Subject: A talking desk companion with a screen for a face

Hello,

We make language-learning aids and sell them through toy and electronics dealers. We now want a companion robot that stands on a desk, talks with a child or an adult learner, and turns its head to whoever is speaking. It needs no arms, legs or wheels. We plan on 3,000 a year.

The face is a touch screen with a picture at least 60 mm wide. The head should turn at least 80° to each side and look up 15° and down 5°, at 80°/s. Children will grab the head and twist it. Nothing may break, and afterwards the robot must still know which way it faces.

It has to fit on a crowded desk: no taller than 260 mm, and turning and nodding within a 200 mm circle. It must weigh no more than 1 kg. A 1 N tap anywhere on the picture must not rock it. People will carry it one-handed, so it needs somewhere to be picked up by, good for a 36 N pull.

It should run for 4 hours off the lead and charge from any USB-C charger at 5 V, drawing 10 W at most. It needs stereo sound and Wi-Fi, and it must hear a voice across the desk. A light should show from the front and from both sides that it is awake. One control must switch everything off, movement included. It lives in dry rooms, 10 to 35 °C.

Dealers do our repairs. With an ordinary cross-head screwdriver they must be able to change the battery and the screen without breaking a glued joint.

This is a mid-priced product. Cost matters, but it must not look or feel cheap.

We assemble and test in our own small shop. We buy from the usual trade suppliers: machinists, foundries, sheet-metal shops, moulders, printers, board houses, platers and painters.

Regards,
Product manager

## Design

**What the brief asks of the structure**

Three loads matter. The 36 N lift runs from the top of the head to the base, through both joints. A hand twisting the head can far exceed anything the motors do; I assume 1 N·m. A tap on a tall face tries to tip a small foot. I plan for 0.82 kg, with 0.33 kg in the head.

**Which part turns**

Turning the whole robot on a disc would need only one shell, but it would drag the charging lead through half a turn and swing the speakers away from the listener. So the body stands still and the head pans on a neck, ±90°.

For the nod, an axis through the middle of the head would balance it better. The chin would then lie about 62 mm below the axis and sweep 62 × sin 20° = 21 mm, and the slot round the neck would grow to match. I put the axis low, through the ears, with the chin 27 mm below it. The sweep is then 9 mm. The price is a top-heavy head that the motor must hold. Travel is 20° up and 7° down; further up, the back of the head would come down on the body.

**Keeping a small foot on the desk**

The battery lies at the bottom on a 3 mm steel plate of about 80 g. The foot pad is 64 mm deep, and the top of the picture is 168 mm above the desk. With the weight over the middle of the foot, it rocks at 8.0 N × 32 / 168 = 1.5 N. With the head back it rocks at about the same: the weight moves rearward, but the push then also bears down. A tap passes; a firm push does not.

**A drive that survives being twisted**

A hobby servo would take a child's twist straight through its gears. Both axes instead use an N20 gear motor, a 20-tooth pinion and a 50-tooth wheel, with a slipping clutch between wheel and joint.

- At 5 V the motor gives 67 mN·m at 36 rpm. The joint gets 0.067 × 2.5 × 0.9 = 0.15 N·m at 36 × 6 / 2.5 = 86°/s.
- The head asks for 0.33 × 9.81 × 0.022 = 0.07 N·m, if its weight lies 22 mm off the axis.
- A wave washer presses the pan wheel between two faces with 55 N. At a friction of 0.2 it slips at 55 × 0.2 × (0.0108 + 0.0136) = 0.27 N·m. With the spring at its limits, 38 and 63 N, that becomes 0.19 and 0.31 N·m. The tilt clutch rubs on a smaller washer and slips from 0.17 N·m. Both stay above the working torque if that friction holds; it must be measured on moulded wheels.
- At 0.31 N·m the teeth carry 0.31 / 0.020 = 15.5 N, about 16 MPa at their roots. Moulded acetal takes that and runs dry. The gearbox sees 0.31 / 2.5 = 0.12 N·m, half of what it bears.

An encoder on the motor would lose the angle at every slip. A Hall sensor therefore reads a magnet beyond the clutch, over the whole range, so nothing needs homing.

The end stops also lie beyond the clutch, so a hand that keeps twisting loads them directly. At 1 N·m the pan stop sees 1 / 0.023 = 43 N, about 10 MPa at its root. The tilt peg, 5 mm thick at 19 mm radius, sees 53 N and about 23 MPa. Carrier and yoke are glass-filled nylon, which bears both.

**The lift, from crown to base**

The handle is a PC-ABS arch, 18 × 4.4 mm. Taken as a simple beam over 113 mm, it sees 36 × 113 / 4 / 58 = 18 MPa. Four screws hold it to the head shell, and four more hold the shell to the head frame, at 9 N each. The yoke hangs from the frame on two 4 mm shoulder screws, 18 N each, about 54 MPa at the thread's core. Two M3 screws join the yoke to the neck.

The neck is a turned aluminium spindle in two 20 × 27 × 4 bearings. Turning gives the close sliding fit that the bearings need. The pan clutch's spring keeps the neck seated during a lift: 55 N, and 38 N at the least, against 36 less the head's own 3, or 33 N. The carrier presses up against the body shell's bosses, so its screws don't bear the pull. Four screws hold the base to the shell, at less than 9 N each.

**A face that touch cannot loosen**

The picture opening is 72 × 55 mm, for a 3.5 inch display. Foam clamps the display against the back of a ledge in the polycarbonate bezel. The touch glass is glued to the front of that ledge and carries none of the clamping force. The processor board sits behind, with an aluminium heat spreader.

**Sound, hearing and lights**

Two 40 mm speakers fire sideways from sealed boxes on rubber grommets, which keep their shaking from the microphones. The grilles have 1.3 mm holes, which leave about a third of the perforated area open. Four microphones sit under the finger dip, each with its own gasket and 1 mm port. Light rings in the ears and round the chest button show from the sides and the front. A long press on the button cuts the 5 V converter and with it both motors. The amplifiers run straight from the battery, so the controller must shut them down too; that isn't in the model yet. A small controller stays awake for the next press.

**Power and leads**

Two 18650 cells hold 3.7 V × 5 Ah = 18.5 Wh, which allows 4.6 W over four hours. The processor takes 2 W and the backlight 0.5 W, which leaves 2.1 W for sound, lamps, motors and losses. The inlet takes 5 V at 2 A only when the charger offers it.

One 3.5 mm harness runs up the spindle's 12 mm bore. It is clipped at both ends, with about 120 mm between the clips free to twist, so neither plug feels the motion.

**Making 3,000 a year**

The shells have curved skins, lap joints and many bosses, and every set must match. That calls for moulding: the shells in ABS, mostly with 2.2 mm walls. The green parts are painted, and the white caps come from polished cavities. Bearing seats are bored after moulding, because they need a closer fit than the mould gives. Flat clutch and motor plates, ballast and brackets are laser-cut; foams and the foot pad are die-cut.

A straight core cannot hollow the swelling round the chest button, so the wall there is thick and may sink under the paint. A thicker strip feeds it from the gate. If trial mouldings still sink, the swelling must be made flatter.

**Assembly and repair**

The carrier goes into the body shell from below and the spindle from above, then the clutch and motor from below. The base is loaded separately, plugged in on looped leads and closed with four screws, which stay reachable through holes in the foot pad. The head, still open at front and back, drops onto the spindle; the face goes on next and the rear cap last.

For a battery, the dealer removes the base, the grilles, the speaker boxes and the clamp. For a screen, he takes off the rear cap and drives out four face screws from behind, then the four that hold the display in the face. The glass is replaced together with its bezel. Both jobs need a long, slim driver: a stock PH1 with a 4.5 × 80 mm blade.

**Check against the brief**

- Height 260 mm: met, 231 mm.
- 200 mm circle: met, about 165 mm with the head fully back.
- 1 kg: met on an estimate of 0.82 kg; to be weighed.
- Travel: met, ±90°, 20° up, 7° down.
- 80°/s: met by calculation, 86°/s at 0.15 N·m, twice the head's load.
- Twisting by hand: clutch and stops hold by calculation at my assumed 1 N·m; to be tested with children's grips, and the tilt peg thickened if they twist harder.
- 36 N lift: met by calculation. The neck has the least margin, 38 N against 33 at the low end of the spring's tolerance.
- 1 N tap: met by calculation, with little to spare; to be tested.
- Picture 60 mm wide: met, 71 mm in a 72 mm opening.
- 5 V, 10 W, any USB-C charger: met, limited to 2 A, and to 0.5 A on a weak one.
- 4 hours: not shown; the mean draw has to be worked out, then to be tested.
- Stereo, Wi-Fi and lights: provided. One off control: open until it cuts the amplifiers too. Hearing across the desk: to be tested.
- 35 °C rooms: to be tested, since the head has no fan; the processor's temperature must be calculated first, and the spreader enlarged if it is too high. The neck slot is unsealed, which suits dry rooms only.
- Repair with a screwdriver: met, though a battery change is a long job.
- Mid price: not costed; moulds and parts need quotes before release.

design.py (build123d, millimetres) builds the pieces and their assembly, and ends with product, the parts list, where each made piece names the folder of its shop programs. Its other words: bodies: what moves as one, the first standing still; joins: how the copies of a body hold; joints: a tree, each at 0 in the pose drawn; stops: copies that meet at the end of a range; couples: gears, screws, belts and cables; followers: pushed along until they touch; cables: drawn only; order: each copy with the way it comes from, and how far; show: about six seconds of the product at work; yearly: how many are made in a year; spec: the ratings, loads, sizes and flows of such a product; drives: what moves each axis; tools: tool points with their payload. Part 1 of 3:

FILE: design.py
"""A desk companion robot: a pan and tilt head with a screen face on a body with stereo speakers."""

import math
from functools import cache

from build123d import *


# ---------------------------------------------------------------- axes
PAN, NOD = 40, 2
PAN_RANGE, TILT_UP, TILT_DOWN = 90, 20, 7  # from straight ahead; further up, the back of the head would come down on the body
TILT_Y, TILT_Z = 6, 121.5           # the tilt axis runs through the ears

# ---------------------------------------------------------------- mouldings in general
WALL, RIB, DRAFT = 2.2, 1.2, 0.6
COVE, RIB_COVE = 1.1, 0.6           # radii of the inside corners between walls, and at the roots of ribs
SHUT_OFF = 3                        # the draft of edges where the mould's halves slide shut on each other
GATE_PAD, GATE_POCKET = 14, 0.7     # the width over which a shell's rebate is filled for its gate; the depth of the mate's pocket for the vestige
LAP, LAP_SKIN, PLAY = 2, 1, 0.1     # lap joints between the shells: depth, outer skin, play
SMALL, LARGE = 2.2, 2.9             # thread-forming screws for boards and for structure
PILOT = {SMALL: 1.8, LARGE: 2.4}    # at the mouth
CLEAR = {SMALL: 2.4, LARGE: 3.2}
BOSS = {SMALL: 4.4, LARGE: 5.8}

# ---------------------------------------------------------------- body
PAD, FLOOR_Z, BAND_Z = (90, 64, 1), 3.2, 19.2
PAD_T = PAD[2]
BODY_SECTION = [(0, 1), (0.37, 0.993), (0.73, 0.968), (0.94, 0.93), (0.975, 0.6), (0.995, 0.3), (1, 0)]  # a quarter, as shares of a row
BODY_ROWS = [(45.5, 32.5, PAD_T), (48, 34.5, 1.5), (49, 35.5, 7), (51.5, 37.2, 20), (53.4, 37.6, 42), (52.5, 35.7, 62), (49.8, 31.5, 76.5),
             (40.5, 24, 82.2), (26, 17, 84), (12, 10, 84.5)]  # control rows: half width, half depth, height
BODY_ROOM_ROWS = [(49.2, 34.9, 40), (49, 34.4, 55), (48.8, 32.7, 66), (47.2, 29.5, 75.5), (39.5, 22.8, 80.1), (26, 16.3, 81.9), (12, 10, 82.4)]  # no undercut below the bulge
RIM_WALL, LEADER_Y = 1.6, -34.5     # the wall over the lap joint; the thicker strip that leads the melt from the gate to the chest
GRILLE_W, GRILLE_W_TOP, GRILLE_W_LOW, GRILLE_Z0, GRILLE_Z1 = 44.4, 43.6, 41.4, 7.2, 67
GRILLE_R_TOP, GRILLE_R_LOW, GRILLE_GAP = 14, 3.5, 0.2
GRILLE_T, SKIRT_X = 2, 46.6         # its thickness, and the back of the skirt that stiffens it
HOLE_D, HOLE_PITCH, HOLE_COLUMN, HOLE_BORDER = 1.3, 2.2, 1.85, 4.4
TAB_X, TAB_T, TAB_W, TAB_L, FORK_X, FORK_Y = 43.2, 1.2, 14, 3, 36.5, 5  # the grille's hidden tabs and the forks that take them
TOP_TAB_L, TOP_FORK_Z, FORK_LEAD = 5.5, 68.5, 1.5  # the upper tab; the mouth of its forks, and their lead-in each way
WING_Z, WING_L, WING_FORK_Y = (22.5, 26.5), 3.4, 24.2  # side tabs, which hold the grille upright in the open tray
CHEST_Z, CHEST_Y, CHEST_D, BUTTON_D, LENS_D = 51, -39, 22.2, 19.1, 5.7
CHEST_SWELL = [(12, -38.9), (13.6, -38.2), (15.2, -36.8), (17, -34.8), (18.5, -32.5)]  # radius, y
COLLAR_D, COLLAR_Z0, COLLAR_Z1, COLLAR_SPIGOT = 32.4, 83.7, 86.6, 27
POST_X, POST_Y, POST_Z, POST_D, WELL_D = 35.5, 25, 54, 8.6, 6  # the screws that close the body
SOCKET_Z, SOCKET_Y, SOCKET_HOLES = 8, 27.2, (20, 2)  # USB-C board at the rear: underside, centre, hole pitch and offset
SOCKET_BOARD, SOCKET_LAND = (27, 12, 1.2), 33.3
BALLAST = (66, 59, 3)
PACK = (67, 37.2, 18.6)             # two 18650 cells side by side
CLAMP_X, CLAMP_Y, CLAMP_FOOT_Z, CLAMP_T = 19.5, 24.6, 11.5, 1.6
PACK_FOAM = (38, 30, 2.5)
BODY_BOARD, BODY_BOARD_Z, BODY_BOARD_HOLES, BOARD_NOTCH = (57, 58, 1.6), 30.3, (46, 34), (8.5, 13.5)  # the corner beyond the notch is the pan motor's
DRIVER_HOLE = 4.6                   # through the body board, over each screw of the battery clamp
SPEAKER, SPEAKER_HOLES, SPEAKER_CONE, SPEAKER_DEPTH, SPEAKER_FLANGE = 40, 32, 33, 13, 1.2
SPEAKER_Z, BAFFLE_X, BOX_DEPTH, BOX_T, GASKET_T = 40, 42, 12, 1.6, 1.5
LUG_Y, LUG_Z, GROMMET = 13, 14, (7, 4.6, 1)  # speaker lugs; grommet flange, waist, flange thickness
SLEEVE = (3, 5.5, 0.3)              # in each grommet, for its screw to tighten on: barrel, flange, flange thickness
BOX_LIP, SPEAKER_PAD = (1.1, 2.5), (20, 9, 4)  # the baffle's lip in the box: thickness, height; the foam that steadies the box's top under the neck carrier
SOFT = 0.7                          # foam is drawn free, and squeezed to this share of its thickness

# ---------------------------------------------------------------- neck and drives
NECK_D, NECK_Z0, NECK_Z1 = 30, 87, 100.5
JOURNAL, BORE, SHOULDER_D, SPIGOT_D, SPIGOT_Z, SPINDLE_Z0 = 20, 12, 22.4, 24, 111, 53.9
JOURNAL_G6 = JOURNAL - 0.014        # 19.980 to 19.993: it slides through the bearings' inner rings
FLATS, FLATS_Z, SPIGOT_FLAT = 17, 61.8, 11  # across the clutch flats, and their end; from the axis to the yoke's flat
YOKE_SCREW_Y, YOKE_SCREW_Z, PIVOT_THREAD = 14.6, 105.5, 5
PAN_BEARING, PAN_BEARING_Z, PRESS = (20, 27, 4), (65.5, 77.5), 0.08  # 6704ZZ, and how tight bearings sit in plastic
MODULE, PINION_TEETH, WHEEL_TEETH, BACKLASH = 0.8, 20, 50, 0.12  # both axes have the same motor, gears and clutch
CENTRES, RATIO = MODULE * (PINION_TEETH + WHEEL_TEETH) / 2, WHEEL_TEETH / PINION_TEETH
WHEEL_Z, WHEEL_W, WHEEL_HUB, CLUTCH_T, WASHER_T, CLIP_T = 61, 3.8, 4.5, 1.5, 1, 1.2
WAVE, WAVE_H, WAVE_FREE = (20.4, 26.4, 0.3), 1.8, 3.6  # the wave washer, and its height fitted and free: 55 N, or 38 to 63 over the stack's tolerances
WAVES = 3.5                         # in each of its two turns, which lie crest to crest
ARM_R, ARM_W, HOME_R, HOME_ANGLE, OVERRUN = 24, 7, 17.5, 215, 5  # the clutch plate's arm; where the pan sensor lies
CARRIER_Z, CARRIER_T, CARRIER_X, CARRIER_Y = 65.5, 2.5, 31.5, 16
MOTOR, GEARBOX_L, MOTOR_HOLES, MOTOR_BUSH = (10, 12, 24), 9, 9, (4, 0.7)  # N20 gear motor, with two M1.6 holes in its face
SHAFT_D, SHAFT_FLAT, SHAFT_FLAT_Z, SHAFT_L = 3, 2.5, 2, 10  # its D shaft
MOTOR_OFFSET, MOTOR_SPAN, EAR_HOLE, MOTOR_SPIGOT = 5, 24, 4.2, (4, 0.6)  # the motor plate's holes, and the spigots that centre them
FLANGE_Z0, FLANGE_Z1, PINION_W = 2.6, 3.6, 4.6  # the pinion's flange, from the motor's face, and its teeth
PAN_MOTOR_ANGLE, PAN_MOTOR_Z, TILT_MOTOR_ANGLE = 53, 57, 65
ARM_X, ARM_T, ARM_RIB_X, HUB_X, MOTOR_SEAT_X = 10, 2.8, 15.5, 16.2, 16.7  # the yoke's arms
CHEEK_X, CHEEK_T, CHEEK_BOSS_X, CHEEK_Y = 17, 2.2, 22.6, 23  # the head frame's cheeks
TILT_BEARING, TILT_BEARING_X, PIVOT_BOSS_X = (4, 9, 4), 18.2, 24.6  # 684
TILT_WHEEL_X, CAP_SCREW_R = 24.5, 7.3  # the tilt wheel's flat face; the screws of its clutch
PEG_R, PEG_D, TILT_OVERRUN = 19, 5, 1  # the yoke's stop peg
TILT_HOME_R, TILT_SENSOR_Y = 16, -2  # the sensor lies opposite its magnet in the middle of the range
SENSOR_BOARD, SENSOR_SCREW, SENSOR_PIN, SENSOR_Z = (-3.2, 13, 13.5, 1), (10, 3.4), (11, -4.4), 57  # x from, x to, width, thickness
HARNESS_D, P_CLIP = 3.5, (6.5, 6, 1)  # the neck harness; its clips: screw to cable, width, thickness
BODY_CLIP, HEAD_CLIP = (-12, 26.5, 48.7), (6.5, -12, 30)  # their seats on the carrier and, in the head, on the frame
BUTTON_BOARD, BUTTON_BOARD_Y, BUTTON_HOLES = (37, 26, 1.2), -27, 30
SWITCH, SWITCH_H, BUTTON_TRAVEL = (6.2, 2.6), 4, 1  # its body; fitted height, 0.3 less than free; it closes after 0.7 more

# ---------------------------------------------------------------- head, from the middle of the tilt axis
FRONT_Y, REAR_Y, BACK_Y = -38, 27, 45
# Control points of half outlines, from the top to the bottom.
SEAM = [(0, 96.5), (21.5, 95), (44, 89.5), (55, 74.5), (59, 45), (60, 11), (56, -16), (46, -25.5), (22, -26.5), (0, -27)]
BEZEL_EDGE = [(0, -60.5, 63.5), (20, -60, 63), (40.5, -56.5, 60), (52.5, -51, 50.5), (57, -47, 31.5), (57.5, -46.5, 8.5), (52, -47.5, -11),
              (39, -48, -22), (19.5, -48, -23.5), (0, -48, -24)]
BEZEL_RIDGE = [(0, -62, 61), (19, -61.5, 60.5), (38, -58, 56.5), (48.5, -52.5, 47.5), (52.5, -50, 30), (51.5, -50, 10), (45, -50, -9),
               (36.5, -50, -19.5), (18.5, -50, -20.5), (0, -50, -21)]
WINDOW = [(0, 53.5), (18.5, 53), (38, 51.5), (45.5, 44), (48.5, 28.5), (46.5, 10), (40.5, -6.5), (35, -15.5), (17.5, -16.5), (0, -16.5)]
BARREL = (0.01, 0.016)              # how much the middle shell swells, across and upward
GLASS_Y, GLASS_T, BEZEL_BACK_Y = -47.2, 1, -45.8
FLANGE_Y0, FLANGE_Y1, BRACKET_Y = -44.6, -42.8, -39.8  # the face cap's inner flange and the display bracket's seat
GROOVE = 1.7                        # from the face cap's rim to the groove behind it
DISPLAY, DISPLAY_Z, DISPLAY_FOAM_T = (76.8, 63.8, 3.2), 19, 4  # 3.5 inch module
APERTURE, PILOT_FLOOR = (72, 55), 0.8  # and what is left between its screw holes and the glass
TAIL_SLOT, TAIL_Z = (14, 3), 51     # through the bezel's ledge, behind the glass's border, for the touch glass's tail
BEZEL_SLEEVE = (5.2, 8)             # the face cap's sleeves, inside and outside: the bezel's rim centres it, and its bosses pass freely
BEZEL_SCREWS = [(a * 43.5, DISPLAY_Z + b * 11) for a in (1, -1) for b in (1, -1)]
BROW_SCREWS, CHIN_SCREWS = ([(s * x, z) for s in (1, -1)] for x, z in ((20, 80), (45, -5)))  # they hold the face cap
BROW_SEAT_Y, BROW_PILOT = -42, 9.8  # the frame reaches forward to the forehead's bosses, so that these are short and cored to the wall
SHELL_SCREWS = [(s * x, z) for s in (1, -1) for x, z in ((34, 79), (35, -14.5))]
DIP_ROWS = [(25, 7, 88), (31, 11.5, 88.8), (35.5, 15.5, 92.5), (39, 19.5, 100)]  # finger dip: half length, half width, height
MIC_X, MIC_BOARD, MIC_GASKET = (-16.5, -5.5, 5.5, 16.5), (48, 18, 1.2), (9, 3, 1.5)
HANDLE_W, HANDLE_T, HANDLE_Y, HANDLE_Z, ROOT_Z = 18, 4.4, -1, 75, 46
HANDLE_ARCH = [(58.8, 72), (58.8, 78), (55.5, 88.5), (45, 102), (24.5, 107.5), (0, 110.5)]  # control points of its outer face
HANDLE_SCREWS, HANDLE_TAB_T, HANDLE_BOSS_L = [(46.5, 74), (48.5, 67)], 4, 10.5
EAR_X, EAR_Z, EAR_DROOP, EAR_TOE = 62.3, 1.4, 10, 3
EAR_D, EAR_DISC_D, EAR_RIM, EAR_TOP, EAR_RECESS_D, EAR_RECESS = 39.2, 32.5, 2, 4.6, 35.4, 5
EAR_DRAFT = EAR_DROOP + 1.5         # lets a level slide out of the ear's recess
EAR_BOARD_D, EAR_BOARD_Z, EAR_SCREWS, EAR_HOOKS = 32, -0.5, 17, 17
NECK_SLOT = (31.9, -26.1, 21.3)     # width, front end, rear end
PADDLE, ANTENNA_Y, ANTENNA_Z = (-40, 1.6, 28, 30), 1, 46  # the frame's paddle for the antenna: face, thickness, height, length
FRAME_Y0, FRAME_Y1, FRAME_COVE, REAR_BOSS_Y = -24, -22, 0.9, 24  # the frame's plate and its inside corners; the seat of the rear cap's screws
MAIN_BOARD, MAIN_BOARD_Y, MAIN_BOARD_Z, MAIN_BOARD_HOLES = (84, 64, 1.6), -28, 37, (76, 56)
CORE_MODULE, THERMAL_PAD, SPREADER_HOLES, SHEET_T = (38, 38, 3.2), (25, 25, 2), 93, 1

# ---------------------------------------------------------------- where the leads plug in, on each board
BODY_SOCKETS = {"supply": (0.5, 24.5), "battery": (-9.5, 18), "motor": (24, 8), "harness": (10, 4.5), "sensor": (-1, -24.5), "button": (-11, -24.5),
                "left speaker": (22.5, -8.5), "right speaker": (-22.5, 8.5)}
MAIN_SOCKETS = {"harness": (0, 7), "microphones": (0, 24), "motor": (-6, 15.5), "antenna": (-28, 14), "sensor": (-28, -3), "left ear": (28, -16), "right ear": (-28, -16),
                "service": (28, 6), "display": (0, 25)}
SUPPLY_PADS, SUPPLY_PITCH, BUTTON_SOCKET, SENSOR_SOCKET, MIC_SOCKET = (-7.7, -3.6), 4.2, (0, -7), (4.8, -2), (11, 5.4)
LAMPS = 8                           # LEDs behind each ring
SH_PLUG, GH_PLUG, PH_PLUG, XH_PLUG = 3, 4.2, 5.8, 7.2  # heights of the JST sockets, where the wires leave their plugs

SINK = (Align.CENTER, Align.CENTER, Align.MAX)
STAND = (Align.CENTER, Align.CENTER, Align.MIN)
CUT = Mode.SUBTRACT
BOTH = (1, -1)


# ================================================================ curved skins
def spline(points, per, closed):
    """Points on the cubic B-spline with these control points, `per` to a span."""
    p = [Vector(q) for q in points]
    p = [p[-1], *p, *p[:2]] if closed else [2 * p[0] - p[1], *p, 2 * p[-1] - p[-2]]
    at = lambda i, t: (p[i] * (1 - t) ** 3 + p[i + 1] * (3 * t**3 - 6 * t * t + 4) + p[i + 2] * (3 * t + 3 * t * t - 3 * t**3 + 1) + p[i + 3] * t**3) / 6
    return [at(i, k / per) for i in range(len(p) - 3) for k in range(per)] + ([] if closed else [p[-2]])


def ring(half, y=None):
    """A closed outline, symmetric about x = 0, from the control points of its half."""
    half = [(p[0], y, p[1]) if y is not None else p for p in half]
    return spline([*half, *((-x, y, z) for x, y, z in half[-2:0:-1])], 3, True)


def inset(points, d, **level):
    """A flat ring drawn in by d, and moved to the level y= or z=."""
    (name, value), middle, out = *level.items(), sum(points, Vector()) / len(points), []
    axis = Vector(0, 1, 0) if name == "y" else Vector(0, 0, 1)
    for before, p, after in zip([points[-1], *points], points, [*points[1:], points[0]]):
        n = (after - before).cross(axis).normalized()
        q = p + n * math.copysign(1, n.dot(middle - p)) * d
        out.append(q + axis * (value - q.dot(axis)))
    return out


def wire(points):
    return Wire([Edge.make_spline(points, periodic=True, parameters=list(range(len(points) + 1)))])


def skin(*steps):
    """A solid through rings, closed flat at both ends. A step is one ring, reached straight, or a list of rings that is lofted smoothly."""
    runs = [[wire(r) for r in (step if isinstance(step[0], list) else [step])] for step in steps]
    faces = [Face(runs[0][0]), Face(runs[-1][-1])]
    for run in (run for run in runs if len(run) > 1):
        faces += Shell.make_loft(run).faces()
    for a, b in ((a[-1], b[0]) for a, b in zip(runs, runs[1:])):
        if min(Compound([a, b]).bounding_box().size) < 1e-4:
            faces.append(Face(max(a, b, key=lambda w: w.length), [min(a, b, key=lambda w: w.length)]))
        elif (a @ 0 - b @ 0).length > 1e-6:
            faces += Shell.make_loft([a, b], ruled=True).faces()
    return Solid(Shell(faces))


def slope(length, angle=DRAFT):
    return abs(length) * math.tan(math.radians(angle))


def polar(r, angle):
    return r * math.cos(math.radians(angle)), r * math.sin(math.radians(angle))


def corners(x, y):
    return [(a * x, b * y) for a in BOTH for b in BOTH]


def body_ring(a, b, z, section=None):
    half = [*BODY_SECTION, *((x, -y) for x, y in BODY_SECTION[-2::-1])]
    return [Vector(p.X * a, p.Y * b, z) for p in section or ring([(x, y, 0) for x, y in half])]


@cache
def body_rows(depth=0.0):
    """Half width, half depth and height along the body, `depth` under its skin."""
    rows, out = spline(BODY_ROWS, 3, False), []
    for before, p, after in zip([rows[0], *rows], rows, [*rows[1:], rows[-1]]):
        t = after - before
        lean = math.atan2((t.X + t.Y) / 2, t.Z)
        out.append(p + Vector(-math.cos(lean), -math.cos(lean), math.sin(lean)) * depth)
    return out


def body_level(z, depth=0.0):
    """The body's outline at height z, drawn in by depth."""
    rows = spline(BODY_ROWS, 30, False)
    a, b = next((a, b) for a, b in zip(rows, rows[1:]) if a.Z <= z <= b.Z)
    return inset(body_ring(*(a + (b - a) * ((z - a.Z) / (b.Z - a.Z)))), depth, z=z)


@cache
def body_skin():
    return skin([body_ring(*row) for row in body_rows()])


def body_room(extra=0.0):
    """The inside of the body shell, above the rebate of its lap joint."""
    rim = body_level(BAND_Z, RIM_WALL - extra)
    a, b = max(p.X for p in rim), max(p.Y for p in rim)
    section = [Vector(p.X / a, p.Y / b) for p in rim]
    rows = spline([(a, b, BAND_Z + LAP), *((x + extra, y + extra, z + extra) for x, y, z in BODY_ROOM_ROWS)], 3, False)
    return [body_ring(*row, section) for row in rows]


def tray_room(extra=0.0):
    """The inside of the base tray, from its floor to the top of the band."""
    levels = [(4.2, 3.1), (5.5, 2.5), (7.5, 2.2), (10, WALL), (13, WALL + 0.05), (16.5, WALL + 0.15), (BAND_Z, WALL + 0.2)]
    return [inset(body_level(4.2), 4.4 - extra, z=FLOOR_Z - extra), *(body_level(z, d - extra) for z, d in levels)]


def grille_outline(grow=0.0):
    """In the plane YZ."""
    with BuildSketch(Plane.YZ) as s:
        with BuildLine():
            low, top = GRILLE_Z0 - grow, GRILLE_Z1 + grow
            for side in BOTH:
                flank = Line((side * (GRILLE_W_TOP / 2 + grow), top), (side * (GRILLE_W / 2 + grow), BAND_Z + 3))
                TangentArc(flank @ 1, (side * (GRILLE_W_LOW / 2 + grow), low), tangent=flank % 1)
            for w, z in ((GRILLE_W_TOP, top), (GRILLE_W_LOW, low)):
                Line((-w / 2 - grow, z), (w / 2 + grow, z))
        make_face()
        fillet(s.vertices().group_by(Axis.Y)[-1], GRILLE_R_TOP + grow)
        fillet(s.vertices().group_by(Axis.Y)[0], GRILLE_R_LOW + grow)
    return s.sketch


def seam(y, depth=0.0):
    """The head's outline at its two seams, drawn in by depth."""
    return inset(ring(SEAM, y), depth, y=y)


@cache
def barrel():
    rings = []
    for v in (k / 6 for k in range(7)):
        swell = 4 * v * (1 - v)
        rings.append([Vector(p.X * (1 + swell * BARREL[0]), p.Y, 10 + (p.Z - 10) * (1 + swell * BARREL[1])) for p in ring(SEAM, FRONT_Y + v * (REAR_Y - FRONT_Y))])
    return skin(rings)


def dome(start, end, first, second, depth=0.0, short=0.0, count=12):
    """Rings on Bezier arcs from one ring to another, `depth` under the surface and ending `short` of it (one length, or one for each arc).
    first, second: where the handles lie, as shares of the way (across, along y)."""
    handle = lambda a, b, h: a + Vector((b - a).X * h[0], (b - a).Y * h[1], (b - a).Z * h[0])
    arcs = [(a, handle(a, b, first), handle(a, b, second), b) for a, b in zip(start, end)]
    at = lambda c, t: c[0] * (1 - t) ** 3 + c[1] * (3 * t * (1 - t) ** 2) + c[2] * (3 * t * t * (1 - t)) + c[3] * t**3
    rings = []
    for k in range(count + 1):
        points = []
        for before, c, after, less in zip([arcs[-1], *arcs], arcs, [*arcs[1:], arcs[0]], short if isinstance(short, list) else [short] * len(arcs)):
            t = k / count * (1 - less / (3 * (c[3] - c[2]).length))
            n = (at(after, t) - at(before, t)).cross(at(c, t + 1e-3) - at(c, t - 1e-3)).normalized()
            points.append(at(c, t) + n * math.copysign(1, n.dot(Vector(0, 0, 30) - at(c, t))) * depth)
        rings.append(points)
    return rings


def forehead(depth=0.0, short=0.0):
    rings = dome(ring(SEAM, FRONT_Y), ring(BEZEL_EDGE), (0.05, 0.6), (0.3, 0.72), depth, short, 10)
    return [seam(FRONT_Y, depth), *rings[1:]]


def back_of_head(depth=0.0):
    crown = [Vector(p.X * 0.25, BACK_Y, 35 + (p.Z - 35) * 0.25) for p in ring(SEAM, BACK_Y)]
    rings = dome(ring(SEAM, REAR_Y), crown, (0.012, 0.48), (0.22, 0.995), depth, count=16)
    return [seam(REAR_Y, depth), *rings[1:-1], inset(rings[-1], 0, y=BACK_Y - depth)]


def tongue(y, way):
    """The rings of a cap's lip, from the inside round to the seam."""
    tip = y + way * (LAP - 2 * PLAY)
    return seam(tip, WALL - 0.03), seam(tip, LAP_SKIN + PLAY + 0.03), seam(y, LAP_SKIN + PLAY)


def bezel_rings():
    """Outer edge, the same at the back of the rim, ridge, and window."""
    edge, before = forehead()[-1], forehead(0, 0.1)[-1]
    gap = [(a - b).normalized() * PLAY for a, b in zip(edge, before)]
    return ([p + g for p, g in zip(edge, gap)], [p + g for p, g in zip(forehead(WALL)[-1], gap)], ring(BEZEL_RIDGE), ring(WINDOW, GLASS_Y - GLASS_T - 0.4))


def between(a, b, share):
    return [p + (q - p) * share for p, q in zip(a, b)]


def tangents(points):
    return [(after - before).normalized() for before, after in zip([points[-1], *points], [*points[1:], points[0]])]


def cove(before, corner, end):
    """Rings on the arcs that round the corner between two walls; they end on the ring `end`, and start as far from the corner toward `before`."""
    def on_arc(a, c, b, along, t):
        square = (b - c) - along * (b - c).dot(along)
        a = c + (a - c).normalized() * square.length
        pull = 2 * t * (1 - t) * math.sin(math.radians((a - c).get_angle(square) / 2))
        return (a * (1 - t) ** 2 + c * pull + b * t * t) / ((1 - t) ** 2 + pull + t * t)

    return [[on_arc(*points, k / 6) for points in zip(before, corner, end, tangents(corner))] for k in range(7)]


def dip(grow=0.0):
    """The finger dip under the handle, or what lies `grow` below it."""
    oval = ring([(0, 1, 0), (0.45, 1, 0), (0.95, 0.6, 0), (1.02, 0, 0), (0.95, -0.6, 0), (0.45, -1, 0), (0, -1, 0)])
    rows = spline([(a + grow * k, b + grow * k, z - grow * (1.25 - k)) for (a, b, z), k in zip(DIP_ROWS, (0.25, 0.55, 1, 1))], 3, False)
    return skin([[Vector(p.X * a, p.Y * b, z) for p in oval] for a, b, z in rows])


def ear_plane(side, toe=EAR_TOE):
    """On the face of the ear's boss: z outward, y upward."""
    (out, down), (c, s) = polar(1, EAR_DROOP), polar(1, toe)
    return Plane((side * EAR_X, 0, EAR_Z), x_dir=(s, side * c, 0), z_dir=(side * out * c, -out * s, -down))


def handle_seam():
    """All that lies below the curved seam between the handle and its roots."""
    with BuildPart() as below:
        with BuildSketch(Plane.YZ.shift_origin((0, HANDLE_Y, 0))):
            with BuildLine():
                ThreePointArc((-12, HANDLE_Z + 1.3), (0, HANDLE_Z), (12, HANDLE_Z + 1.3))
                Polyline((12, HANDLE_Z + 1.3), (12, 30), (-12, 30), (-12, HANDLE_Z + 1.3))
            make_face()
        extrude(amount=70, both=True)
    return below.part


# ================================================================ common features
def across(y, way=1):
    """A plane at y with coordinates (x, z), whose features grow toward way * y."""
    return Plane((0, y, 0), x_dir=(1, 0, 0), z_dir=(0, -1, 0)), -way


def level(z, way=1):
    return Plane.XY.offset(z), way


def aside(x, way=1):
    """A plane at x with coordinates (y, z)."""
    return Plane.YZ.offset(x), way


def studs(on, spots, d, length, mode=Mode.ADD, draft=DRAFT):
    """Drafted round bosses or pockets; d at the far end."""
    plane, way = on
    root = d + 2 * slope(length, draft)
    with Locations(plane):
        with Locations(*spots):
            Cone(*((root / 2, d / 2) if way > 0 else (d / 2, root / 2)), length, align=STAND if way > 0 else SINK, mode=mode)


def holes(on, spots, d, depth, mode=CUT):
    plane, way = on
    with Locations(plane):
        with Locations(*spots):
            Cylinder(d / 2, depth, align=STAND if way > 0 else SINK, mode=mode)


def pilots(on, spots, screw, depth, mode=CUT):
    """Drafted holes for thread-forming screws."""
    studs(on, spots, PILOT[screw] - 2 * slope(depth), depth, mode)


def ribs(on, boxes, height, mode=Mode.ADD, draft=DRAFT):
    """Drafted blocks; each is (u0, u1, v0, v1) at the far end."""
    plane, way = on
    blocks, s = [], slope(height, draft)
    for u0, u1, v0, v1 in boxes:
        (u0, u1), (v0, v1) = sorted((u0, u1)), sorted((v0, v1))
        frame = lambda g, w: Wire.make_polygon([plane.from_local_coords((u, v, w)) for u, v in ((u0 - g, v0 - g), (u1 + g, v0 - g), (u1 + g, v1 + g), (u0 - g, v1 + g))])
        blocks.append(Solid.make_loft([frame(s, 0), frame(0, way * height)], ruled=True))
    for block in blocks:
        add(block, mode=mode)


def roots(part, on):
    """The edges where bosses and ribs rise from the face that lies in this plane."""
    plane, way = on
    heights = lambda shape: [way * plane.to_local_coords(Vector(v)).Z for v in shape.vertices()]
    rising = [face for face in part.faces() if max(heights(face)) > 0.1 and abs(min(heights(face))) < 1e-3]
    ground = [face for face in part.faces() if max(map(abs, heights(face))) < 1e-3 and way * face.normal_at().dot(plane.z_dir) > 0]
    return ShapeList(edge for face in ground for edge in face.edges() if any(edge in wall.edges() for wall in rising))


def slab(x0, x1, y0, y1, z0, z1):
    return Solid.make_box(abs(x1 - x0), abs(y1 - y0), abs(z1 - z0), Plane((min(x0, x1), min(y0, y1), min(z0, z1))))


def turned(profile, plane=Plane.XY):
    """A solid of revolution about the plane's z, from (radius, height) corners."""
    face = Face(Wire.make_polygon([plane.from_local_coords((r, 0, z)) for r, z in profile]))
    return Solid.revolve(face, 360, Axis(plane.origin, plane.z_dir))


# ================================================================ body
POSTS = corners(POST_X, POST_Y)
CARRIER_SCREWS = corners(CARRIER_X, CARRIER_Y)
CLAMP_SCREWS = corners(CLAMP_X, CLAMP_Y)
SOCKET_SCREWS = [(s * SOCKET_HOLES[0] / 2, SOCKET_Y + SOCKET_HOLES[1]) for s in BOTH]
USB_Z = SOCKET_Z + SOCKET_BOARD[2] + 1.65
LUG_POST_X = BAFFLE_X - GROMMET[2]
BODY_GATE_Y = LEADER_Y - 1.1  # the outer edge of the shell's gate, behind the seam's skin
CHEST = Plane((0, 0, CHEST_Z), x_dir=(1, 0, 0), z_dir=(0, -1, 0))


def grille_opening(side):
    return Solid.extrude(Pos(side * BAFFLE_X, 0, 0) * grille_outline(GRILLE_GAP).face(), (side * 20, 0, 0))


def fork_slot(side, y, floor, mouth, lead):
    """The slot in a fork that takes one of the grille's tabs, with its lead-in"""
    way, half = math.copysign(1, mouth - floor), TAB_T / 2 + PLAY
    flank = [(half - 0.02, floor), (half + slope(mouth - floor) - 0.02, mouth - way * lead), (half + lead, mouth), (half + lead, mouth + way * 0.5)]
    outline = [(side * (TAB_X + TAB_T / 2) + s * x, y - 1.5, z) for s in BOTH for x, z in flank[::s]]
    return Solid.extrude(Face(Wire.make_polygon(outline)), (0, 3, 0))


def lug_pilots(side, mode=CUT):
    pilots(aside(side * (BAFFLE_X + 0.5), -side), [(b * LUG_Y, LUG_Z) for b in BOTH], SMALL, 9.2, mode)


def tray_gate_pocket(mode=CUT):  # takes the vestige of the shell's gate, behind the seam's skin
    ribs(level(BAND_Z + 1, -1), [(1.5 - GATE_PAD / 2, GATE_PAD / 2 - 1.5, BODY_GATE_Y - PLAY, -30)], GATE_POCKET + 1, mode)


def socket_opening():
    """USB-C: 9.4 x 3.7 for the receptacle's shell, 13 x 7 clear for the plug"""
    with BuildPart() as opening:
        with BuildSketch(across(SOCKET_LAND - 0.5)[0]):
            with Locations((0, USB_Z)):
                SlotOverall(9.4, 3.7)
        extrude(amount=-5)
        with BuildSketch(across(SOCKET_LAND + 1.2)[0]):
            with Locations((0, USB_Z)):
                RectangleRounded(13, 7, 2.5)
        extrude(amount=-25, taper=-1)
    return opening.part


def make_foot_pad():
    with BuildPart() as pad:
        with BuildSketch():
            RectangleRounded(PAD[0], PAD[1], 13)
            with Locations(*POSTS):  # the screws come out with the pad in place
                Circle(WELL_D / 2, mode=CUT)
        extrude(amount=PAD_T)
    return pad.part


def make_base_tray():
    tip = BAND_Z + LAP - 2 * PLAY
    rim = lambda d, z: inset(body_level(BAND_Z), d, z=z)
    with BuildPart() as room:
        add(skin(tray_room(), rim(WALL + 0.14, tip + 1)))
        # bosses for the battery clamp and the socket board, posts for the speaker boxes
        studs(level(FLOOR_Z - 1), CLAMP_SCREWS, BOSS[LARGE], CLAMP_FOOT_Z - FLOOR_Z + 1, CUT)
        studs(level(FLOOR_Z - 1), SOCKET_SCREWS, BOSS[SMALL], SOCKET_Z - FLOOR_Z + 1, CUT)
        ribs(level(FLOOR_Z - 1), [(a * (PACK[0] / 2 + 0.3), a * (LUG_POST_X - 0.03), b * LUG_Y - BOSS[SMALL] / 2, b * LUG_Y + BOSS[SMALL] / 2) for a, b in corners(1, 1)], LUG_Z + 4 - FLOOR_Z, CUT)
        ribs(level(FLOOR_Z - 1), [(-8, 8, SOCKET_LAND, 40)], USB_Z + 5.5 - FLOOR_Z, CUT)  # the land round the socket
        # ribs that tie the screw wells to the wall, and forks for the grilles' lower tabs
        ribs(level(FLOOR_Z - 1), [(x - RIB / 2, x + RIB / 2, math.copysign(POST_Y + 3.5, y), math.copysign(40, y)) for x, y in POSTS], BAND_Z - FLOOR_Z - 1, CUT)
        for a, b in corners(1, 1):
            ribs(level(FLOOR_Z - 1), [(a * FORK_X, a * (TAB_X - PLAY), b * FORK_Y - 1, b * FORK_Y + 1),
                                     (a * (TAB_X + TAB_T + PLAY), a * 50, b * FORK_Y - 1, b * FORK_Y + 1)], GRILLE_Z0 - FLOOR_Z + 0.5, CUT)
            ribs(level(FLOOR_Z - 1), [(a * (POST_X + 3.2), a * 55, b * WING_FORK_Y - 0.8, b * WING_FORK_Y + 0.8)], BAND_Z - FLOOR_Z, CUT)  # under the forks for their wings
    with BuildPart() as tray:
        add(body_skin())
        split(bisect_by=Plane.XY.offset(BAND_Z), keep=Keep.BOTTOM)
        add(skin(rim(LAP_SKIN + PLAY, BAND_Z), rim(LAP_SKIN + PLAY + 0.03, tip)))
        add(room.part, mode=CUT)
        for side in BOTH:
            add(grille_opening(side), mode=CUT)
        add(slab(-GATE_PAD / 2 - 0.6, GATE_PAD / 2 + 0.6, -40, -30, BAND_Z, tip + 1), mode=CUT)  # the lip gives way to the shell's gate
        tray_gate_pocket()
        for a, b in corners(1, 1):  # forks for the grilles' wings
            ribs(level(BAND_Z - 1.5), [(a * (POST_X + 3.2), a * (TAB_X + TAB_T + 2), b * WING_FORK_Y - 0.65, b * WING_FORK_Y + 0.65)], WING_Z[1] - BAND_Z + 1.5)
            add(fork_slot(a, b * WING_FORK_Y, WING_Z[0] - 0.3, WING_Z[1], 0.5), mode=CUT)
        # screw wells
        studs(level(FLOOR_Z - 0.5), POSTS, POST_D, POST_Z - FLOOR_Z + 0.5)
        studs(level(PAD_T), POSTS, WELL_D, POST_Z - 2 - PAD_T, CUT)
        holes(level(POST_Z, -1), POSTS, CLEAR[LARGE], 3)
        pilots(level(CLAMP_FOOT_Z, -1), CLAMP_SCREWS, LARGE, 8.6)
        pilots(level(SOCKET_Z, -1), SOCKET_SCREWS, SMALL, 5.9)
        for side in BOTH:
            lug_pilots(side)
        add(socket_opening(), mode=CUT)
    return tray.part


def chest_opening(mode=CUT):
    studs(across(CHEST_Y - 1), [(0, CHEST_Z)], CHEST_D + PLAY, 8, mode)


def make_body_shell():
    rim = lambda d, z: inset(body_level(BAND_Z), d, z=z)
    seat = CARRIER_Z + CARRIER_T
    with BuildPart() as room:
        add(skin(rim(LAP_SKIN - 0.03, BAND_Z - 1), rim(LAP_SKIN + 0.01, BAND_Z + LAP), body_room()))
        # bosses for the tray and the neck carrier, forks for the grilles' upper tabs
        studs(level(84, -1), POSTS, BOSS[LARGE], 84 - POST_Z, CUT)
        ribs(level(84, -1), [(x - RIB / 2, x + RIB / 2, math.copysign(POST_Y + 2, y), math.copysign(36, y)) for x, y in POSTS], 82 - POST_Z, CUT)
        studs(level(84, -1), CARRIER_SCREWS, BOSS[LARGE], 84 - seat, CUT)
        for a, b in corners(1, 1):
            with BuildPart(mode=CUT):
                ribs(level(84, -1), [(a * FORK_X, a * 52, b * FORK_Y - RIB / 2, b * FORK_Y + RIB / 2)], 84 - TOP_FORK_Z)
                add(fork_slot(a, b * FORK_Y, GRILLE_Z1 + TOP_TAB_L + 0.5, TOP_FORK_Z, FORK_LEAD), mode=CUT)
        ribs(level(CHEST_Z, -1), [(-GATE_PAD / 2, GATE_PAD / 2, -40, LEADER_Y)], CHEST_Z - BAND_Z + 1.5, CUT)  # leads the melt
    with BuildPart() as shell:
        add(body_skin())
        split(bisect_by=Plane.XY.offset(BAND_Z), keep=Keep.TOP)
        with BuildSketch(Plane.XY.offset(CHEST_Z)):  # the swelling round the chest button
            with BuildLine():
                Spline((CHEST_D / 2 - 0.5, CHEST_Y), *CHEST_SWELL)
                Polyline(CHEST_SWELL[-1], (CHEST_SWELL[-1][0], -30), (0, -30), (0, CHEST_Y), (CHEST_D / 2 - 0.5, CHEST_Y))
            make_face()
        revolve(axis=Axis(CHEST.origin, CHEST.z_dir))
        fillet(shell.edges(Select.NEW), 5)
        add(room.part, mode=CUT)
        for side in BOTH:
            add(grille_opening(side), mode=CUT)
        chest_opening()
        holes(level(COLLAR_Z0), [(0, 0)], COLLAR_D + 2 * PLAY, 3)
        holes(level(81), [(0, 0)], COLLAR_SPIGOT + PLAY, 4)
        pilots(level(POST_Z), POSTS, LARGE, 20)
        pilots(level(seat), CARRIER_SCREWS, LARGE, 12)
    return shell.part


def grille_holes():
    """Staggered columns within an even border."""
    half, top, low = GRILLE_W / 2 - HOLE_BORDER - HOLE_D / 2, GRILLE_Z1 - HOLE_BORDER - HOLE_D / 2, GRILLE_Z0 + HOLE_BORDER - 0.2
    r, spots = GRILLE_R_TOP - HOLE_BORDER, []
    for column in range(-int(half / HOLE_COLUMN), int(half / HOLE_COLUMN) + 1):
        for row in range(int((top - low) / HOLE_PITCH) + 1):
            y, z = column * HOLE_COLUMN, low + (row + (column + 1) % 2 / 2) * HOLE_PITCH
            if math.hypot(max(abs(y) - half + r, 0), max(z - top + r, 0)) <= r:
                spots.append((y, z))
    return spots


def grille_depth(depth):
    return skin([body_level(z, depth) for z in (5.5, 7.5, 10, 14, 20, 28, 36, 44, 52, 58, 64, 70)])


def make_grille():
    with BuildPart() as hollow:
        loft([Pos(SKIRT_X - 1, 0, 0) * grille_outline(-RIB).face(), Pos(SKIRT_X + 9, 0, 0) * grille_outline(-RIB - slope(10, 1)).face()], ruled=True)
        add(grille_depth(GRILLE_T), mode=Mode.INTERSECT)
    with BuildPart() as grille:
        add(body_skin())
        loft([Pos(SKIRT_X, 0, 0) * grille_outline().face(), Pos(SKIRT_X + 10, 0, 0) * grille_outline(-slope(10)).face()], ruled=True, mode=Mode.INTERSECT)
        add(hollow.part, mode=CUT)
        # hidden tabs, trapped in the forks of tray and shell
        for edge, way, reach, length in ((GRILLE_Z0, -1, 48.2, TAB_L), (GRILLE_Z1, 1, 50.2, TOP_TAB_L)):
            with BuildSketch(Plane.XZ):
                Polygon(*((x, edge + way * z) for x, z in ((reach, -0.02), (reach, -1.5), (TAB_X, -1.4), (TAB_X, length), (TAB_X + TAB_T, length), (TAB_X + TAB_T, 0.06))[::-way]), align=None)
            extrude(amount=TAB_W / 2, both=True)
        for way in BOTH:  # the wings
            with BuildSketch(Plane.XY.offset(WING_Z[0])):
                Polygon(*((x, way * (GRILLE_W / 2 + y)) for x, y in ((47.2, -0.1), (47.2, -1.05), (TAB_X, -1), (TAB_X, WING_L), (TAB_X + TAB_T, WING_L), (TAB_X + TAB_T, 0.06))[::-way]), align=None)
            extrude(amount=WING_Z[1] - WING_Z[0])
        holes(aside(SKIRT_X - 0.1), grille_holes(), HOLE_D, 8)
    return grille.part


def make_neck_collar():
    top, r = COLLAR_Z1 - COLLAR_Z0, COLLAR_D / 2
    with BuildPart() as collar:
        add(turned([(SHOULDER_D / 2 + 0.4, top), (NECK_D / 2 + 0.3, top), (r - 0.6, top - 1), (r - 0.05, top - 1.6), (r, 0),
                    (COLLAR_SPIGOT / 2, 0), (COLLAR_SPIGOT / 2, -1.8), (SHOULDER_D / 2 + 0.5, -1.8)]))
    return collar.part


GUIDE_BACK = 32.4  # the chest light guide and the button have z toward the viewer, from the body's middle


def make_chest_light_guide():
    r, bore = CHEST_D / 2, BUTTON_D / 2 + 0.2
    with BuildPart() as guide:
        # two teeth between the button's lugs keep it from turning
        add(turned([(bore + 0.07, GUIDE_BACK), (r + 0.02, GUIDE_BACK), (r - 0.02, GUIDE_BACK - 1.8), (bore + 0.11, GUIDE_BACK - 1.8)]))
        ribs(level(GUIDE_BACK, -1), [(-12, 12, -5.4, 5.4)], 1.8, Mode.INTERSECT)
        add(turned([(bore, -CHEST_Y + 0.1), (r - 0.3, -CHEST_Y + 0.1), (r - 0.05, -CHEST_Y - 0.2), (r + 0.02, GUIDE_BACK), (bore + 0.07, GUIDE_BACK)]))
        for side in BOTH:  # ears that stop behind the wall
            add(slab(side * (r - 0.5), side * (r + 2), -2.5, 2.5, GUIDE_BACK, GUIDE_BACK + 1.6))
    return guide.part


BUTTON_BACK = -BUTTON_BOARD_Y + BUTTON_BOARD[2] + SWITCH_H  # where its post bears on the switch
LENS_Z0, LENS_Z1 = -CHEST_Y - 2, -CHEST_Y - 0.7
BUTTON_LUG = (6.5, 11)  # the tips of its four lugs


def make_chest_button():
    r, front = BUTTON_D / 2, -CHEST_Y - 0.1
    with BuildPart() as button:
        with BuildSketch(Plane.XZ):
            with BuildLine():
                ThreePointArc((LENS_D / 2, LENS_Z1 - 0.1), (6, LENS_Z1 + 0.1), (r - 0.9, front))
                Polyline((r - 0.9, front), (r - 0.1, front - 0.3), (r, GUIDE_BACK), (r - 1.2, GUIDE_BACK), (r - 1.3, LENS_Z0 - 0.6),
                         (4.2, LENS_Z0 - 0.6), (3.8, LENS_Z0 - 1.1), (1.7, LENS_Z0 - 1.1), (1.6, BUTTON_BACK), (0, BUTTON_BACK), (0, LENS_Z1 - 0.1),
                         (LENS_D / 2 - 1.05, LENS_Z1 - 0.1), (LENS_D / 2 - 1.05, LENS_Z0), (LENS_D / 2 + 0.05, LENS_Z0), (LENS_D / 2 + 0.05, LENS_Z1 - 0.2), (LENS_D / 2, LENS_Z1 - 0.1))
            make_face()
        revolve(axis=Axis.Z)
        holes(level(LENS_Z0, -1), [polar(LENS_D / 2 - 0.5, 60 * k) for k in range(6)], 1, 2)  # light for the small ring; any one takes its gate's vestige
        studs(level(LENS_Z0 - 0.6, -1), [(s * 6.8, 0) for s in BOTH], 1.6, LENS_Z0 - 0.6 - BUTTON_BACK + SWITCH_H - BUTTON_TRAVEL)  # pegs that land on the board
        with BuildSketch(Plane.XY.offset(GUIDE_BACK)):  # lugs behind the light guide; they reach past it, and one carries the gate
            with GridLocations(2 * BUTTON_LUG[0], 0, 2, 1):
                Rectangle(2.4, 2 * BUTTON_LUG[1])
            Rectangle(BUTTON_D, 11.8, mode=CUT)
            Circle(r - 1.2, mode=CUT)
        extrude(amount=-1.4)
    return button.part


def make_button_lens():
    with BuildPart() as lens:
        add(turned([(LENS_D / 2 - 1, LENS_Z0), (LENS_D / 2, LENS_Z0), (LENS_D / 2, LENS_Z1), (LENS_D / 2 - 1, LENS_Z1)]))
    return lens.part


# ================================================================ head shells
MIC_ROOF = DIP_ROWS[0][2] - WALL
MIC_TOP = MIC_ROOF - PLAY - MIC_GASKET[2] * SOFT
MIC_END = MIC_BOARD[1] / 2 + 0.05
HEAD_GATE_Z = max(p.Z for p in seam(REAR_Y, LAP_SKIN + 0.2))  # the outer edge of the middle shell's gate, behind the seam's skin
HANDLE_X = HANDLE_ARCH[0][0]
KEY_X0, KEY_X1, KEY_W, KEY_Z, HANDLE_TAB_X, HANDLE_TAB_Z = 54.2, 56.9, 13, 68, 43, 63.5  # the handle's keyed ends
EAR_SEAT = EAR_BOARD_Z - 1.2
EAR_SCREW_SPOTS = [(0, s * EAR_SCREWS / 2) for s in BOTH]


def handle_socket(side):
    """The pocket in a root and the slot through the shoulder, open upward."""
    with BuildPart() as socket:
        ribs(level(95, -1), [(side * (HANDLE_TAB_X - PLAY), side * 54.8, -HANDLE_TAB_T / 2 - PLAY, HANDLE_TAB_T / 2 + PLAY)], 95 - HANDLE_TAB_Z + 0.2)
        ribs(level(HANDLE_Z + 2, -1), [(side * (KEY_X0 - PLAY), side * (KEY_X1 + PLAY), HANDLE_Y - KEY_W / 2 - PLAY, HANDLE_Y + KEY_W / 2 + PLAY)], HANDLE_Z + 2.2 - KEY_Z)
    return socket.part


def neck_slot():
    width, front, rear = NECK_SLOT
    with BuildPart() as slot:
        with BuildSketch(Plane.XY.offset(-32)):
            with Locations((0, (front + rear) / 2)):
                SlotOverall(rear - front, width, rotation=90)
        extrude(amount=9, taper=1)
    return slot.part

def ear_recess(side, grow=0.0):
    r, depth = EAR_RECESS_D / 2 + grow, EAR_RECESS + grow
    return turned([(0, -depth), (r - slope(depth, EAR_DRAFT), -depth), (r + slope(1, EAR_DRAFT), 1), (0, 1)], ear_plane(side))


def ear_lead_hole(side, mode=CUT):  # passes the lamp's plug
    x, y, z = ear_plane(side).from_local_coords((0, 0, -EAR_RECESS))
    studs(aside(x + side * 2, -side), [(y, z)], 8, 6, mode)


def microphone_rails(way, inner, top, mode=CUT):  # one half of each; their undersides lean, for the two cores to shut on each other
    ribs(across(0, way), [(side * inner, side * (MIC_BOARD[0] / 2 + 1.5), MIC_TOP - MIC_BOARD[2] - 1.4, top) for side in BOTH], MIC_END + 1.35, mode, SHUT_OFF)


def microphone_bay(mode):  # the room between the rails, and their slots, open to the front
    half, low = MIC_BOARD[0] / 2, MIC_TOP - MIC_BOARD[2]
    ribs(across(-MIC_END - 2), [(1.5 - half, half - 1.5, low - 3, MIC_ROOF - 0.2), (-half - 0.05, half + 0.05, low, MIC_TOP + 0.05)], 2 * MIC_END + 2, mode)


def microphone_ports(mode=CUT):
    studs(level(MIC_ROOF + WALL + 2, -1), [(x, 0) for x in MIC_X], 1, WALL + 2.5, mode)


def shell_room(y, sunk=0.0):
    """The middle shell's inside at y, or what lies `sunk` in its wall. It is narrowest at y = 0, where the cores meet."""
    end = (FRONT_Y + LAP) if y < 0 else (REAR_Y - LAP)
    return seam(y, WALL - 0.1 + slope(FRONT_Y) * (1 - y / end) - sunk)


def dip_cove(corner):
    """The fillet in the corner between the dip's underside and the roof; its edges lie just within both"""
    rim, top = [corner @ (k / 48) for k in range(48)], DIP_ROWS[-1][2]
    bowl, roof = dip(WALL - 0.1).shell(), skin(*(shell_room(y, 0.1) for y in (FRONT_Y, 0, REAR_Y))).shell()
    on_bowl = [bowl.closest_points(p - Vector(0, 0, 2 * COVE))[0] for p in rim]
    on_roof = [roof.closest_points(Vector(q.X, q.Y, p.Z))[0] for p, q in zip(rim, inset(rim, -2 * COVE, z=top))]
    arcs = cove(on_bowl, [p + Vector(0, 0, 0.1) for p in rim], on_roof)
    return skin(inset(rim, 5, z=top - 2), arcs, inset(on_roof, 0, z=top))


def boss_tie(x, z, end, grow):
    """The rib between a screw boss and the wall, rounded into both, from y = 0 to end; `grow` thicker a side at y = 0"""
    def section(y, more):
        plane, out = across(y)[0], math.copysign(1, z)
        with BuildSketch(plane) as rib:
            with Locations((x, z + 9 * out)):
                Rectangle(5, 12)
            add(plane.to_local_coords(Face(wire(shell_room(y, 0.04)))), mode=CUT)
            with Locations((x, z)):
                Circle(BOSS[LARGE] / 2 + more - 0.04)
            with Locations((x, z + 7 * out)):
                Rectangle(RIB + 2 * more, 14)
            fillet(rib.vertices().filter_by(lambda v: abs(abs(v.X - x) - RIB / 2 - more) < 1e-3), RIB_COVE)
        return rib.sketch.face().outer_wire()

    return Solid.make_loft([section(0, grow), section(end, 0)], ruled=True)


def make_head_shell(drilled=True):
    half = MIC_BOARD[0] / 2
    with BuildPart() as room:
        add(skin(seam(FRONT_Y - 1, LAP_SKIN - 0.03), seam(FRONT_Y + LAP, LAP_SKIN + 0.01), *map(shell_room, (FRONT_Y + LAP, 0, REAR_Y - LAP)),
                 seam(REAR_Y - LAP, LAP_SKIN + 0.01), seam(REAR_Y + 1, LAP_SKIN - 0.03)))
        add(dip(WALL), mode=CUT)
        add(dip_cove(Wire(room.edges(Select.NEW))), mode=CUT)
        for side in BOTH:
            add(turned([(0, -EAR_RECESS - 3.2), (EAR_RECESS_D / 2 + 0.7, -EAR_RECESS - 2.1), (EAR_RECESS_D / 2 + 2.3, 2), (0, 2)], ear_plane(side, 0)), mode=CUT)
        # bosses for the frame in front and the rear cap behind, each tied to the wall
        for way, length in ((-1, -FRAME_Y1), (1, REAR_BOSS_Y)):
            studs(across(0, way), SHELL_SCREWS, BOSS[LARGE], length, CUT, math.degrees(math.atan(0.26 / length)))
            add([boss_tie(x, z, way * (length - 1), 0.25) for x, z in SHELL_SCREWS], mode=CUT)
        for side in BOTH:
            # lug for the handle's tab
            ribs(across(HANDLE_TAB_T / 2), [(side * (HANDLE_TAB_X + 0.3), side * 57, HANDLE_TAB_Z + 0.3, 86)], 2, CUT)
            studs(across(HANDLE_TAB_T / 2), [(side * x, z) for x, z in HANDLE_SCREWS], BOSS[LARGE], HANDLE_BOSS_L, CUT)
        for way in BOTH:  # a roof and two rails for the microphone board
            ribs(across(0, way), [(-half, half, MIC_ROOF - 0.4, MIC_ROOF + 2.5)], MIC_END, CUT)
            microphone_rails(way, half - 1.8, 89)
        microphone_bay(Mode.ADD)
        ribs(across(MIC_END + 3), [(-GATE_PAD / 2, GATE_PAD / 2, HEAD_GATE_Z - 1.4, HEAD_GATE_Z + 2)], REAR_Y - MIC_END - 1, CUT)  # the strip that takes the gate
    with BuildPart() as stubs:
        for side in BOTH:
            with BuildSketch(Plane((0, HANDLE_Y, ROOT_Z))) as root:
                with BuildLine():
                    w = HANDLE_W / 2
                    ThreePointArc((side * (HANDLE_X - 0.45), -w), (side * HANDLE_X, 0), (side * (HANDLE_X - 0.45), w))
                    Polyline((side * (HANDLE_X - 0.45), w), (side * 52, w + 0.5), (side * 52, -w - 0.5), (side * (HANDLE_X - 0.45), -w))
                make_face()
                fillet(root.vertices().sort_by(lambda v: -abs(v.X))[:2], 1.4)
            extrude(amount=HANDLE_Z - ROOT_Z + 3)
        add(handle_seam(), mode=Mode.INTERSECT)
    with BuildPart() as shell:
        add(barrel())
        add(dip(), mode=CUT)
        fillet(shell.edges().filter_by(lambda e: e.bounding_box().min.Z > 90 and abs(e.center().Y) < 21), 3)
        for side in BOTH:
            add(turned([(0, 0), (EAR_D / 2 + 0.2, 0), (EAR_D / 2 + 0.5, -0.4), (EAR_D / 2 + 1.2, -11), (0, -11)], ear_plane(side)))
            fillet(shell.edges(Select.NEW), 1.2)
        add(stubs.part)
        add(room.part, mode=CUT)
        add(neck_slot(), mode=CUT)
        for side in BOTH:
            recess = ear_recess(side)
            add(recess.fillet(COVE, recess.edges().filter_by(GeomType.CIRCLE).sort_by(SortBy.RADIUS)[:1]), mode=CUT)
            floor = (ear_plane(side).offset(-EAR_RECESS), 1)
            studs(floor, EAR_SCREW_SPOTS, BOSS[SMALL], EAR_RECESS + EAR_SEAT, draft=EAR_DRAFT)
            if drilled:
                holes((ear_plane(side).offset(EAR_SEAT), -1), EAR_SCREW_SPOTS, PILOT[SMALL], EAR_RECESS + 2)
            ear_lead_hole(side)
            add(handle_socket(side), mode=CUT)
            pilots(across(HANDLE_TAB_T / 2 + HANDLE_BOSS_L, -1), [(side * x, z) for x, z in HANDLE_SCREWS], LARGE, HANDLE_BOSS_L + 1)
        microphone_ports()
        pilots(across(FRAME_Y1), SHELL_SCREWS, LARGE, -FRAME_Y1 - 1)
        pilots(across(REAR_BOSS_Y, -1), SHELL_SCREWS, LARGE, REAR_BOSS_Y - 1)
    return shell.part


def handle_band():
    """The arch, with a pillow-shaped section."""
    w, t = HANDLE_W / 2, HANDLE_T
    section = ring([(0, 0.03, 0), (0.5 * w, -0.08, 0), (0.9 * w, -0.3, 0), (w + 0.05, -0.9, 0), (w + 0.1, -t / 2, 0), (w - 0.1, 0.5 - t, 0), (0.88 * w, 0.2 - t, 0),
                    (0.5 * w, 0.06 - t, 0), (0, -0.02 - t, 0)])
    path = spline([*HANDLE_ARCH, *((-x, z) for x, z in HANDLE_ARCH[-2::-1])], 3, False)
    rings = []
    for before, p, after in zip([path[0], *path], path, [*path[1:], path[-1]]):
        along = (after - before).normalized()
        rings.append([Vector(p.X + along.Y * q.Y, HANDLE_Y + q.X, p.Y - along.X * q.Y) for q in section])
    return skin(rings)


def make_handle():
    with BuildPart() as tabs:  # they close the slots in the shoulders
        for side in BOTH:
            add(slab(side * HANDLE_TAB_X, side * 54.7, -HANDLE_TAB_T / 2, HANDLE_TAB_T / 2, HANDLE_TAB_Z, 95))
        add(barrel(), mode=Mode.INTERSECT)
    with BuildPart() as handle:
        add(handle_band())
        add(Pos(0, 0, PLAY) * handle_seam(), mode=CUT)
        for side in BOTH:
            for way in BOTH:
                ribs(across(HANDLE_Y, way), [(side * (KEY_X0 + 0.3), side * (KEY_X1 - 0.07), KEY_Z + 0.07, HANDLE_Z + 2)], KEY_W / 2)
            add(slab(side * 52, side * 56, -HANDLE_TAB_T / 2, HANDLE_TAB_T / 2, KEY_Z + 1, HANDLE_Z + 4))
        add(tabs.part)
        holes(across(-3), [(side * x, z) for side in BOTH for x, z in HANDLE_SCREWS], CLEAR[LARGE], 6)
    return handle.part


def face_cap_rings():
    """The inside from the flange to the seam, and the opening from the rim to the flange."""
    inner, rim = forehead(WALL, GROOVE)[::-1], forehead(WALL)[-1]
    ledge = [inset(rim, 0.9, y=p.Y + 0.25)[k] for k, p in enumerate(rim)]
    flat = lambda points, y: [inset(points, 0.04 + slope(y - p.Y, 1), y=y)[k] for k, p in enumerate(points)]
    return [flat(inner[0], FLANGE_Y1), inner], [rim, ledge, flat(ledge, FLANGE_Y0)]


def make_face_cap():
    (flange_back, (groove, *_)), (rim, ledge, flange_front) = face_cap_rings()
    # the groove behind the rim and the corner at the flange are rounded, less where they are shallow
    reach = lambda most, depth: most * depth / (depth + most / 2)
    rates = [(q - p).cross(along).length for p, q, along in zip(groove, forehead(WALL, GROOVE + 1)[-1], tangents(groove))]
    inner = forehead(WALL, [GROOVE + reach(1.4 * COVE, FLANGE_Y1 - p.Y) / rate for p, rate in zip(groove, rates)])[::-1]
    on_flange = [p + (q - p) * reach(COVE, FLANGE_Y0 - top.Y) for p, q, top in zip(flange_front, inset(flange_front, 1, y=FLANGE_Y0), ledge)]
    inside, opening = (flange_back, cove(flange_back, groove, inner[0]), inner), (rim, ledge, cove(ledge, flange_front, on_flange))
    with BuildPart() as bosses:
        studs(across(-55), BROW_SCREWS, BOSS[LARGE] - 0.6, BROW_SEAT_Y + 55)
        add(skin(forehead(WALL / 2)[:-1], inset(forehead(WALL / 2)[-2], 8, y=-56)), mode=Mode.INTERSECT)
    with BuildPart() as cap:
        add(skin(*inside, *tongue(FRONT_Y, 1), forehead(), *opening))
        add(bosses.part)
        studs(across(FLANGE_Y1), CHIN_SCREWS, BOSS[LARGE], FRAME_Y0 - FLANGE_Y1)
        studs(across(FLANGE_Y1), BEZEL_SCREWS, BEZEL_SLEEVE[1], BRACKET_Y - FLANGE_Y1)
        studs(across(BRACKET_Y, -1), BEZEL_SCREWS, BEZEL_SLEEVE[0], BRACKET_Y - FLANGE_Y0, CUT)
        pilots(across(BROW_SEAT_Y, -1), BROW_SCREWS, LARGE, BROW_PILOT)
        pilots(across(FRAME_Y0, -1), CHIN_SCREWS, LARGE, FRAME_Y0 - FLANGE_Y1)
        # the flange passes the display and its ribbon
        with BuildSketch(across(FLANGE_Y0 - 0.1)[0]):
            with Locations((0, DISPLAY_Z)):
                RectangleRounded(DISPLAY[0] + 1.2, DISPLAY[1] + 1.2, 1)
            with Locations((0, DISPLAY_Z + DISPLAY[1] / 2)):
                RectangleRounded(30, 8, 1)
        extrude(amount=FLANGE_Y0 - FLANGE_Y1 - 0.2, mode=CUT)
    return cap.part


def cap_gate_pocket(mode=CUT):  # takes the vestige of the middle shell's gate, behind the seam's skin
    ribs(across(REAR_Y - 1), [(1.5 - GATE_PAD / 2, GATE_PAD / 2 - 1.5, HEAD_GATE_Z - 3, HEAD_GATE_Z + PLAY)], GATE_POCKET + 1, mode)


def make_rear_cap():  # its back, with the four screw wells
    with BuildPart() as wells:
        studs(across(BACK_Y, -1), SHELL_SCREWS, WELL_D + 2.8, BACK_Y - REAR_BOSS_Y)
        add(skin(seam(REAR_BOSS_Y - 1, WALL / 2), back_of_head(WALL / 2)), mode=Mode.INTERSECT)
    with BuildPart() as cap:
        add(skin(back_of_head(WALL)[::-1], *tongue(REAR_Y, -1), back_of_head()))
        add(wells.part)
        add(slab(-GATE_PAD / 2 - 0.8, GATE_PAD / 2 + 0.8, REAR_Y - LAP, REAR_Y, HEAD_GATE_Z - 3, HEAD_GATE_Z + 3), mode=CUT)  # the lip gives way to the middle shell's gate
        cap_gate_pocket()
        studs(across(BACK_Y + 1, -1), SHELL_SCREWS, WELL_D, BACK_Y - REAR_BOSS_Y - 1, CUT)
        holes(across(REAR_BOSS_Y), SHELL_SCREWS, CLEAR[LARGE], 3)
    return cap.part


def aperture():
    x, z = APERTURE[0] / 2, APERTURE[1] / 2
    return slab(-x, x, GLASS_Y, 0, DISPLAY_Z - z, DISPLAY_Z + z)


def tail_slot():
    with BuildPart() as slot:
        with BuildSketch(across(GLASS_Y)[0]):
            with Locations((0, TAIL_Z)):
                RectangleRounded(*TAIL_SLOT, 1)
        extrude(amount=GLASS_Y - FLANGE_Y0, taper=-1)
    return slot.part
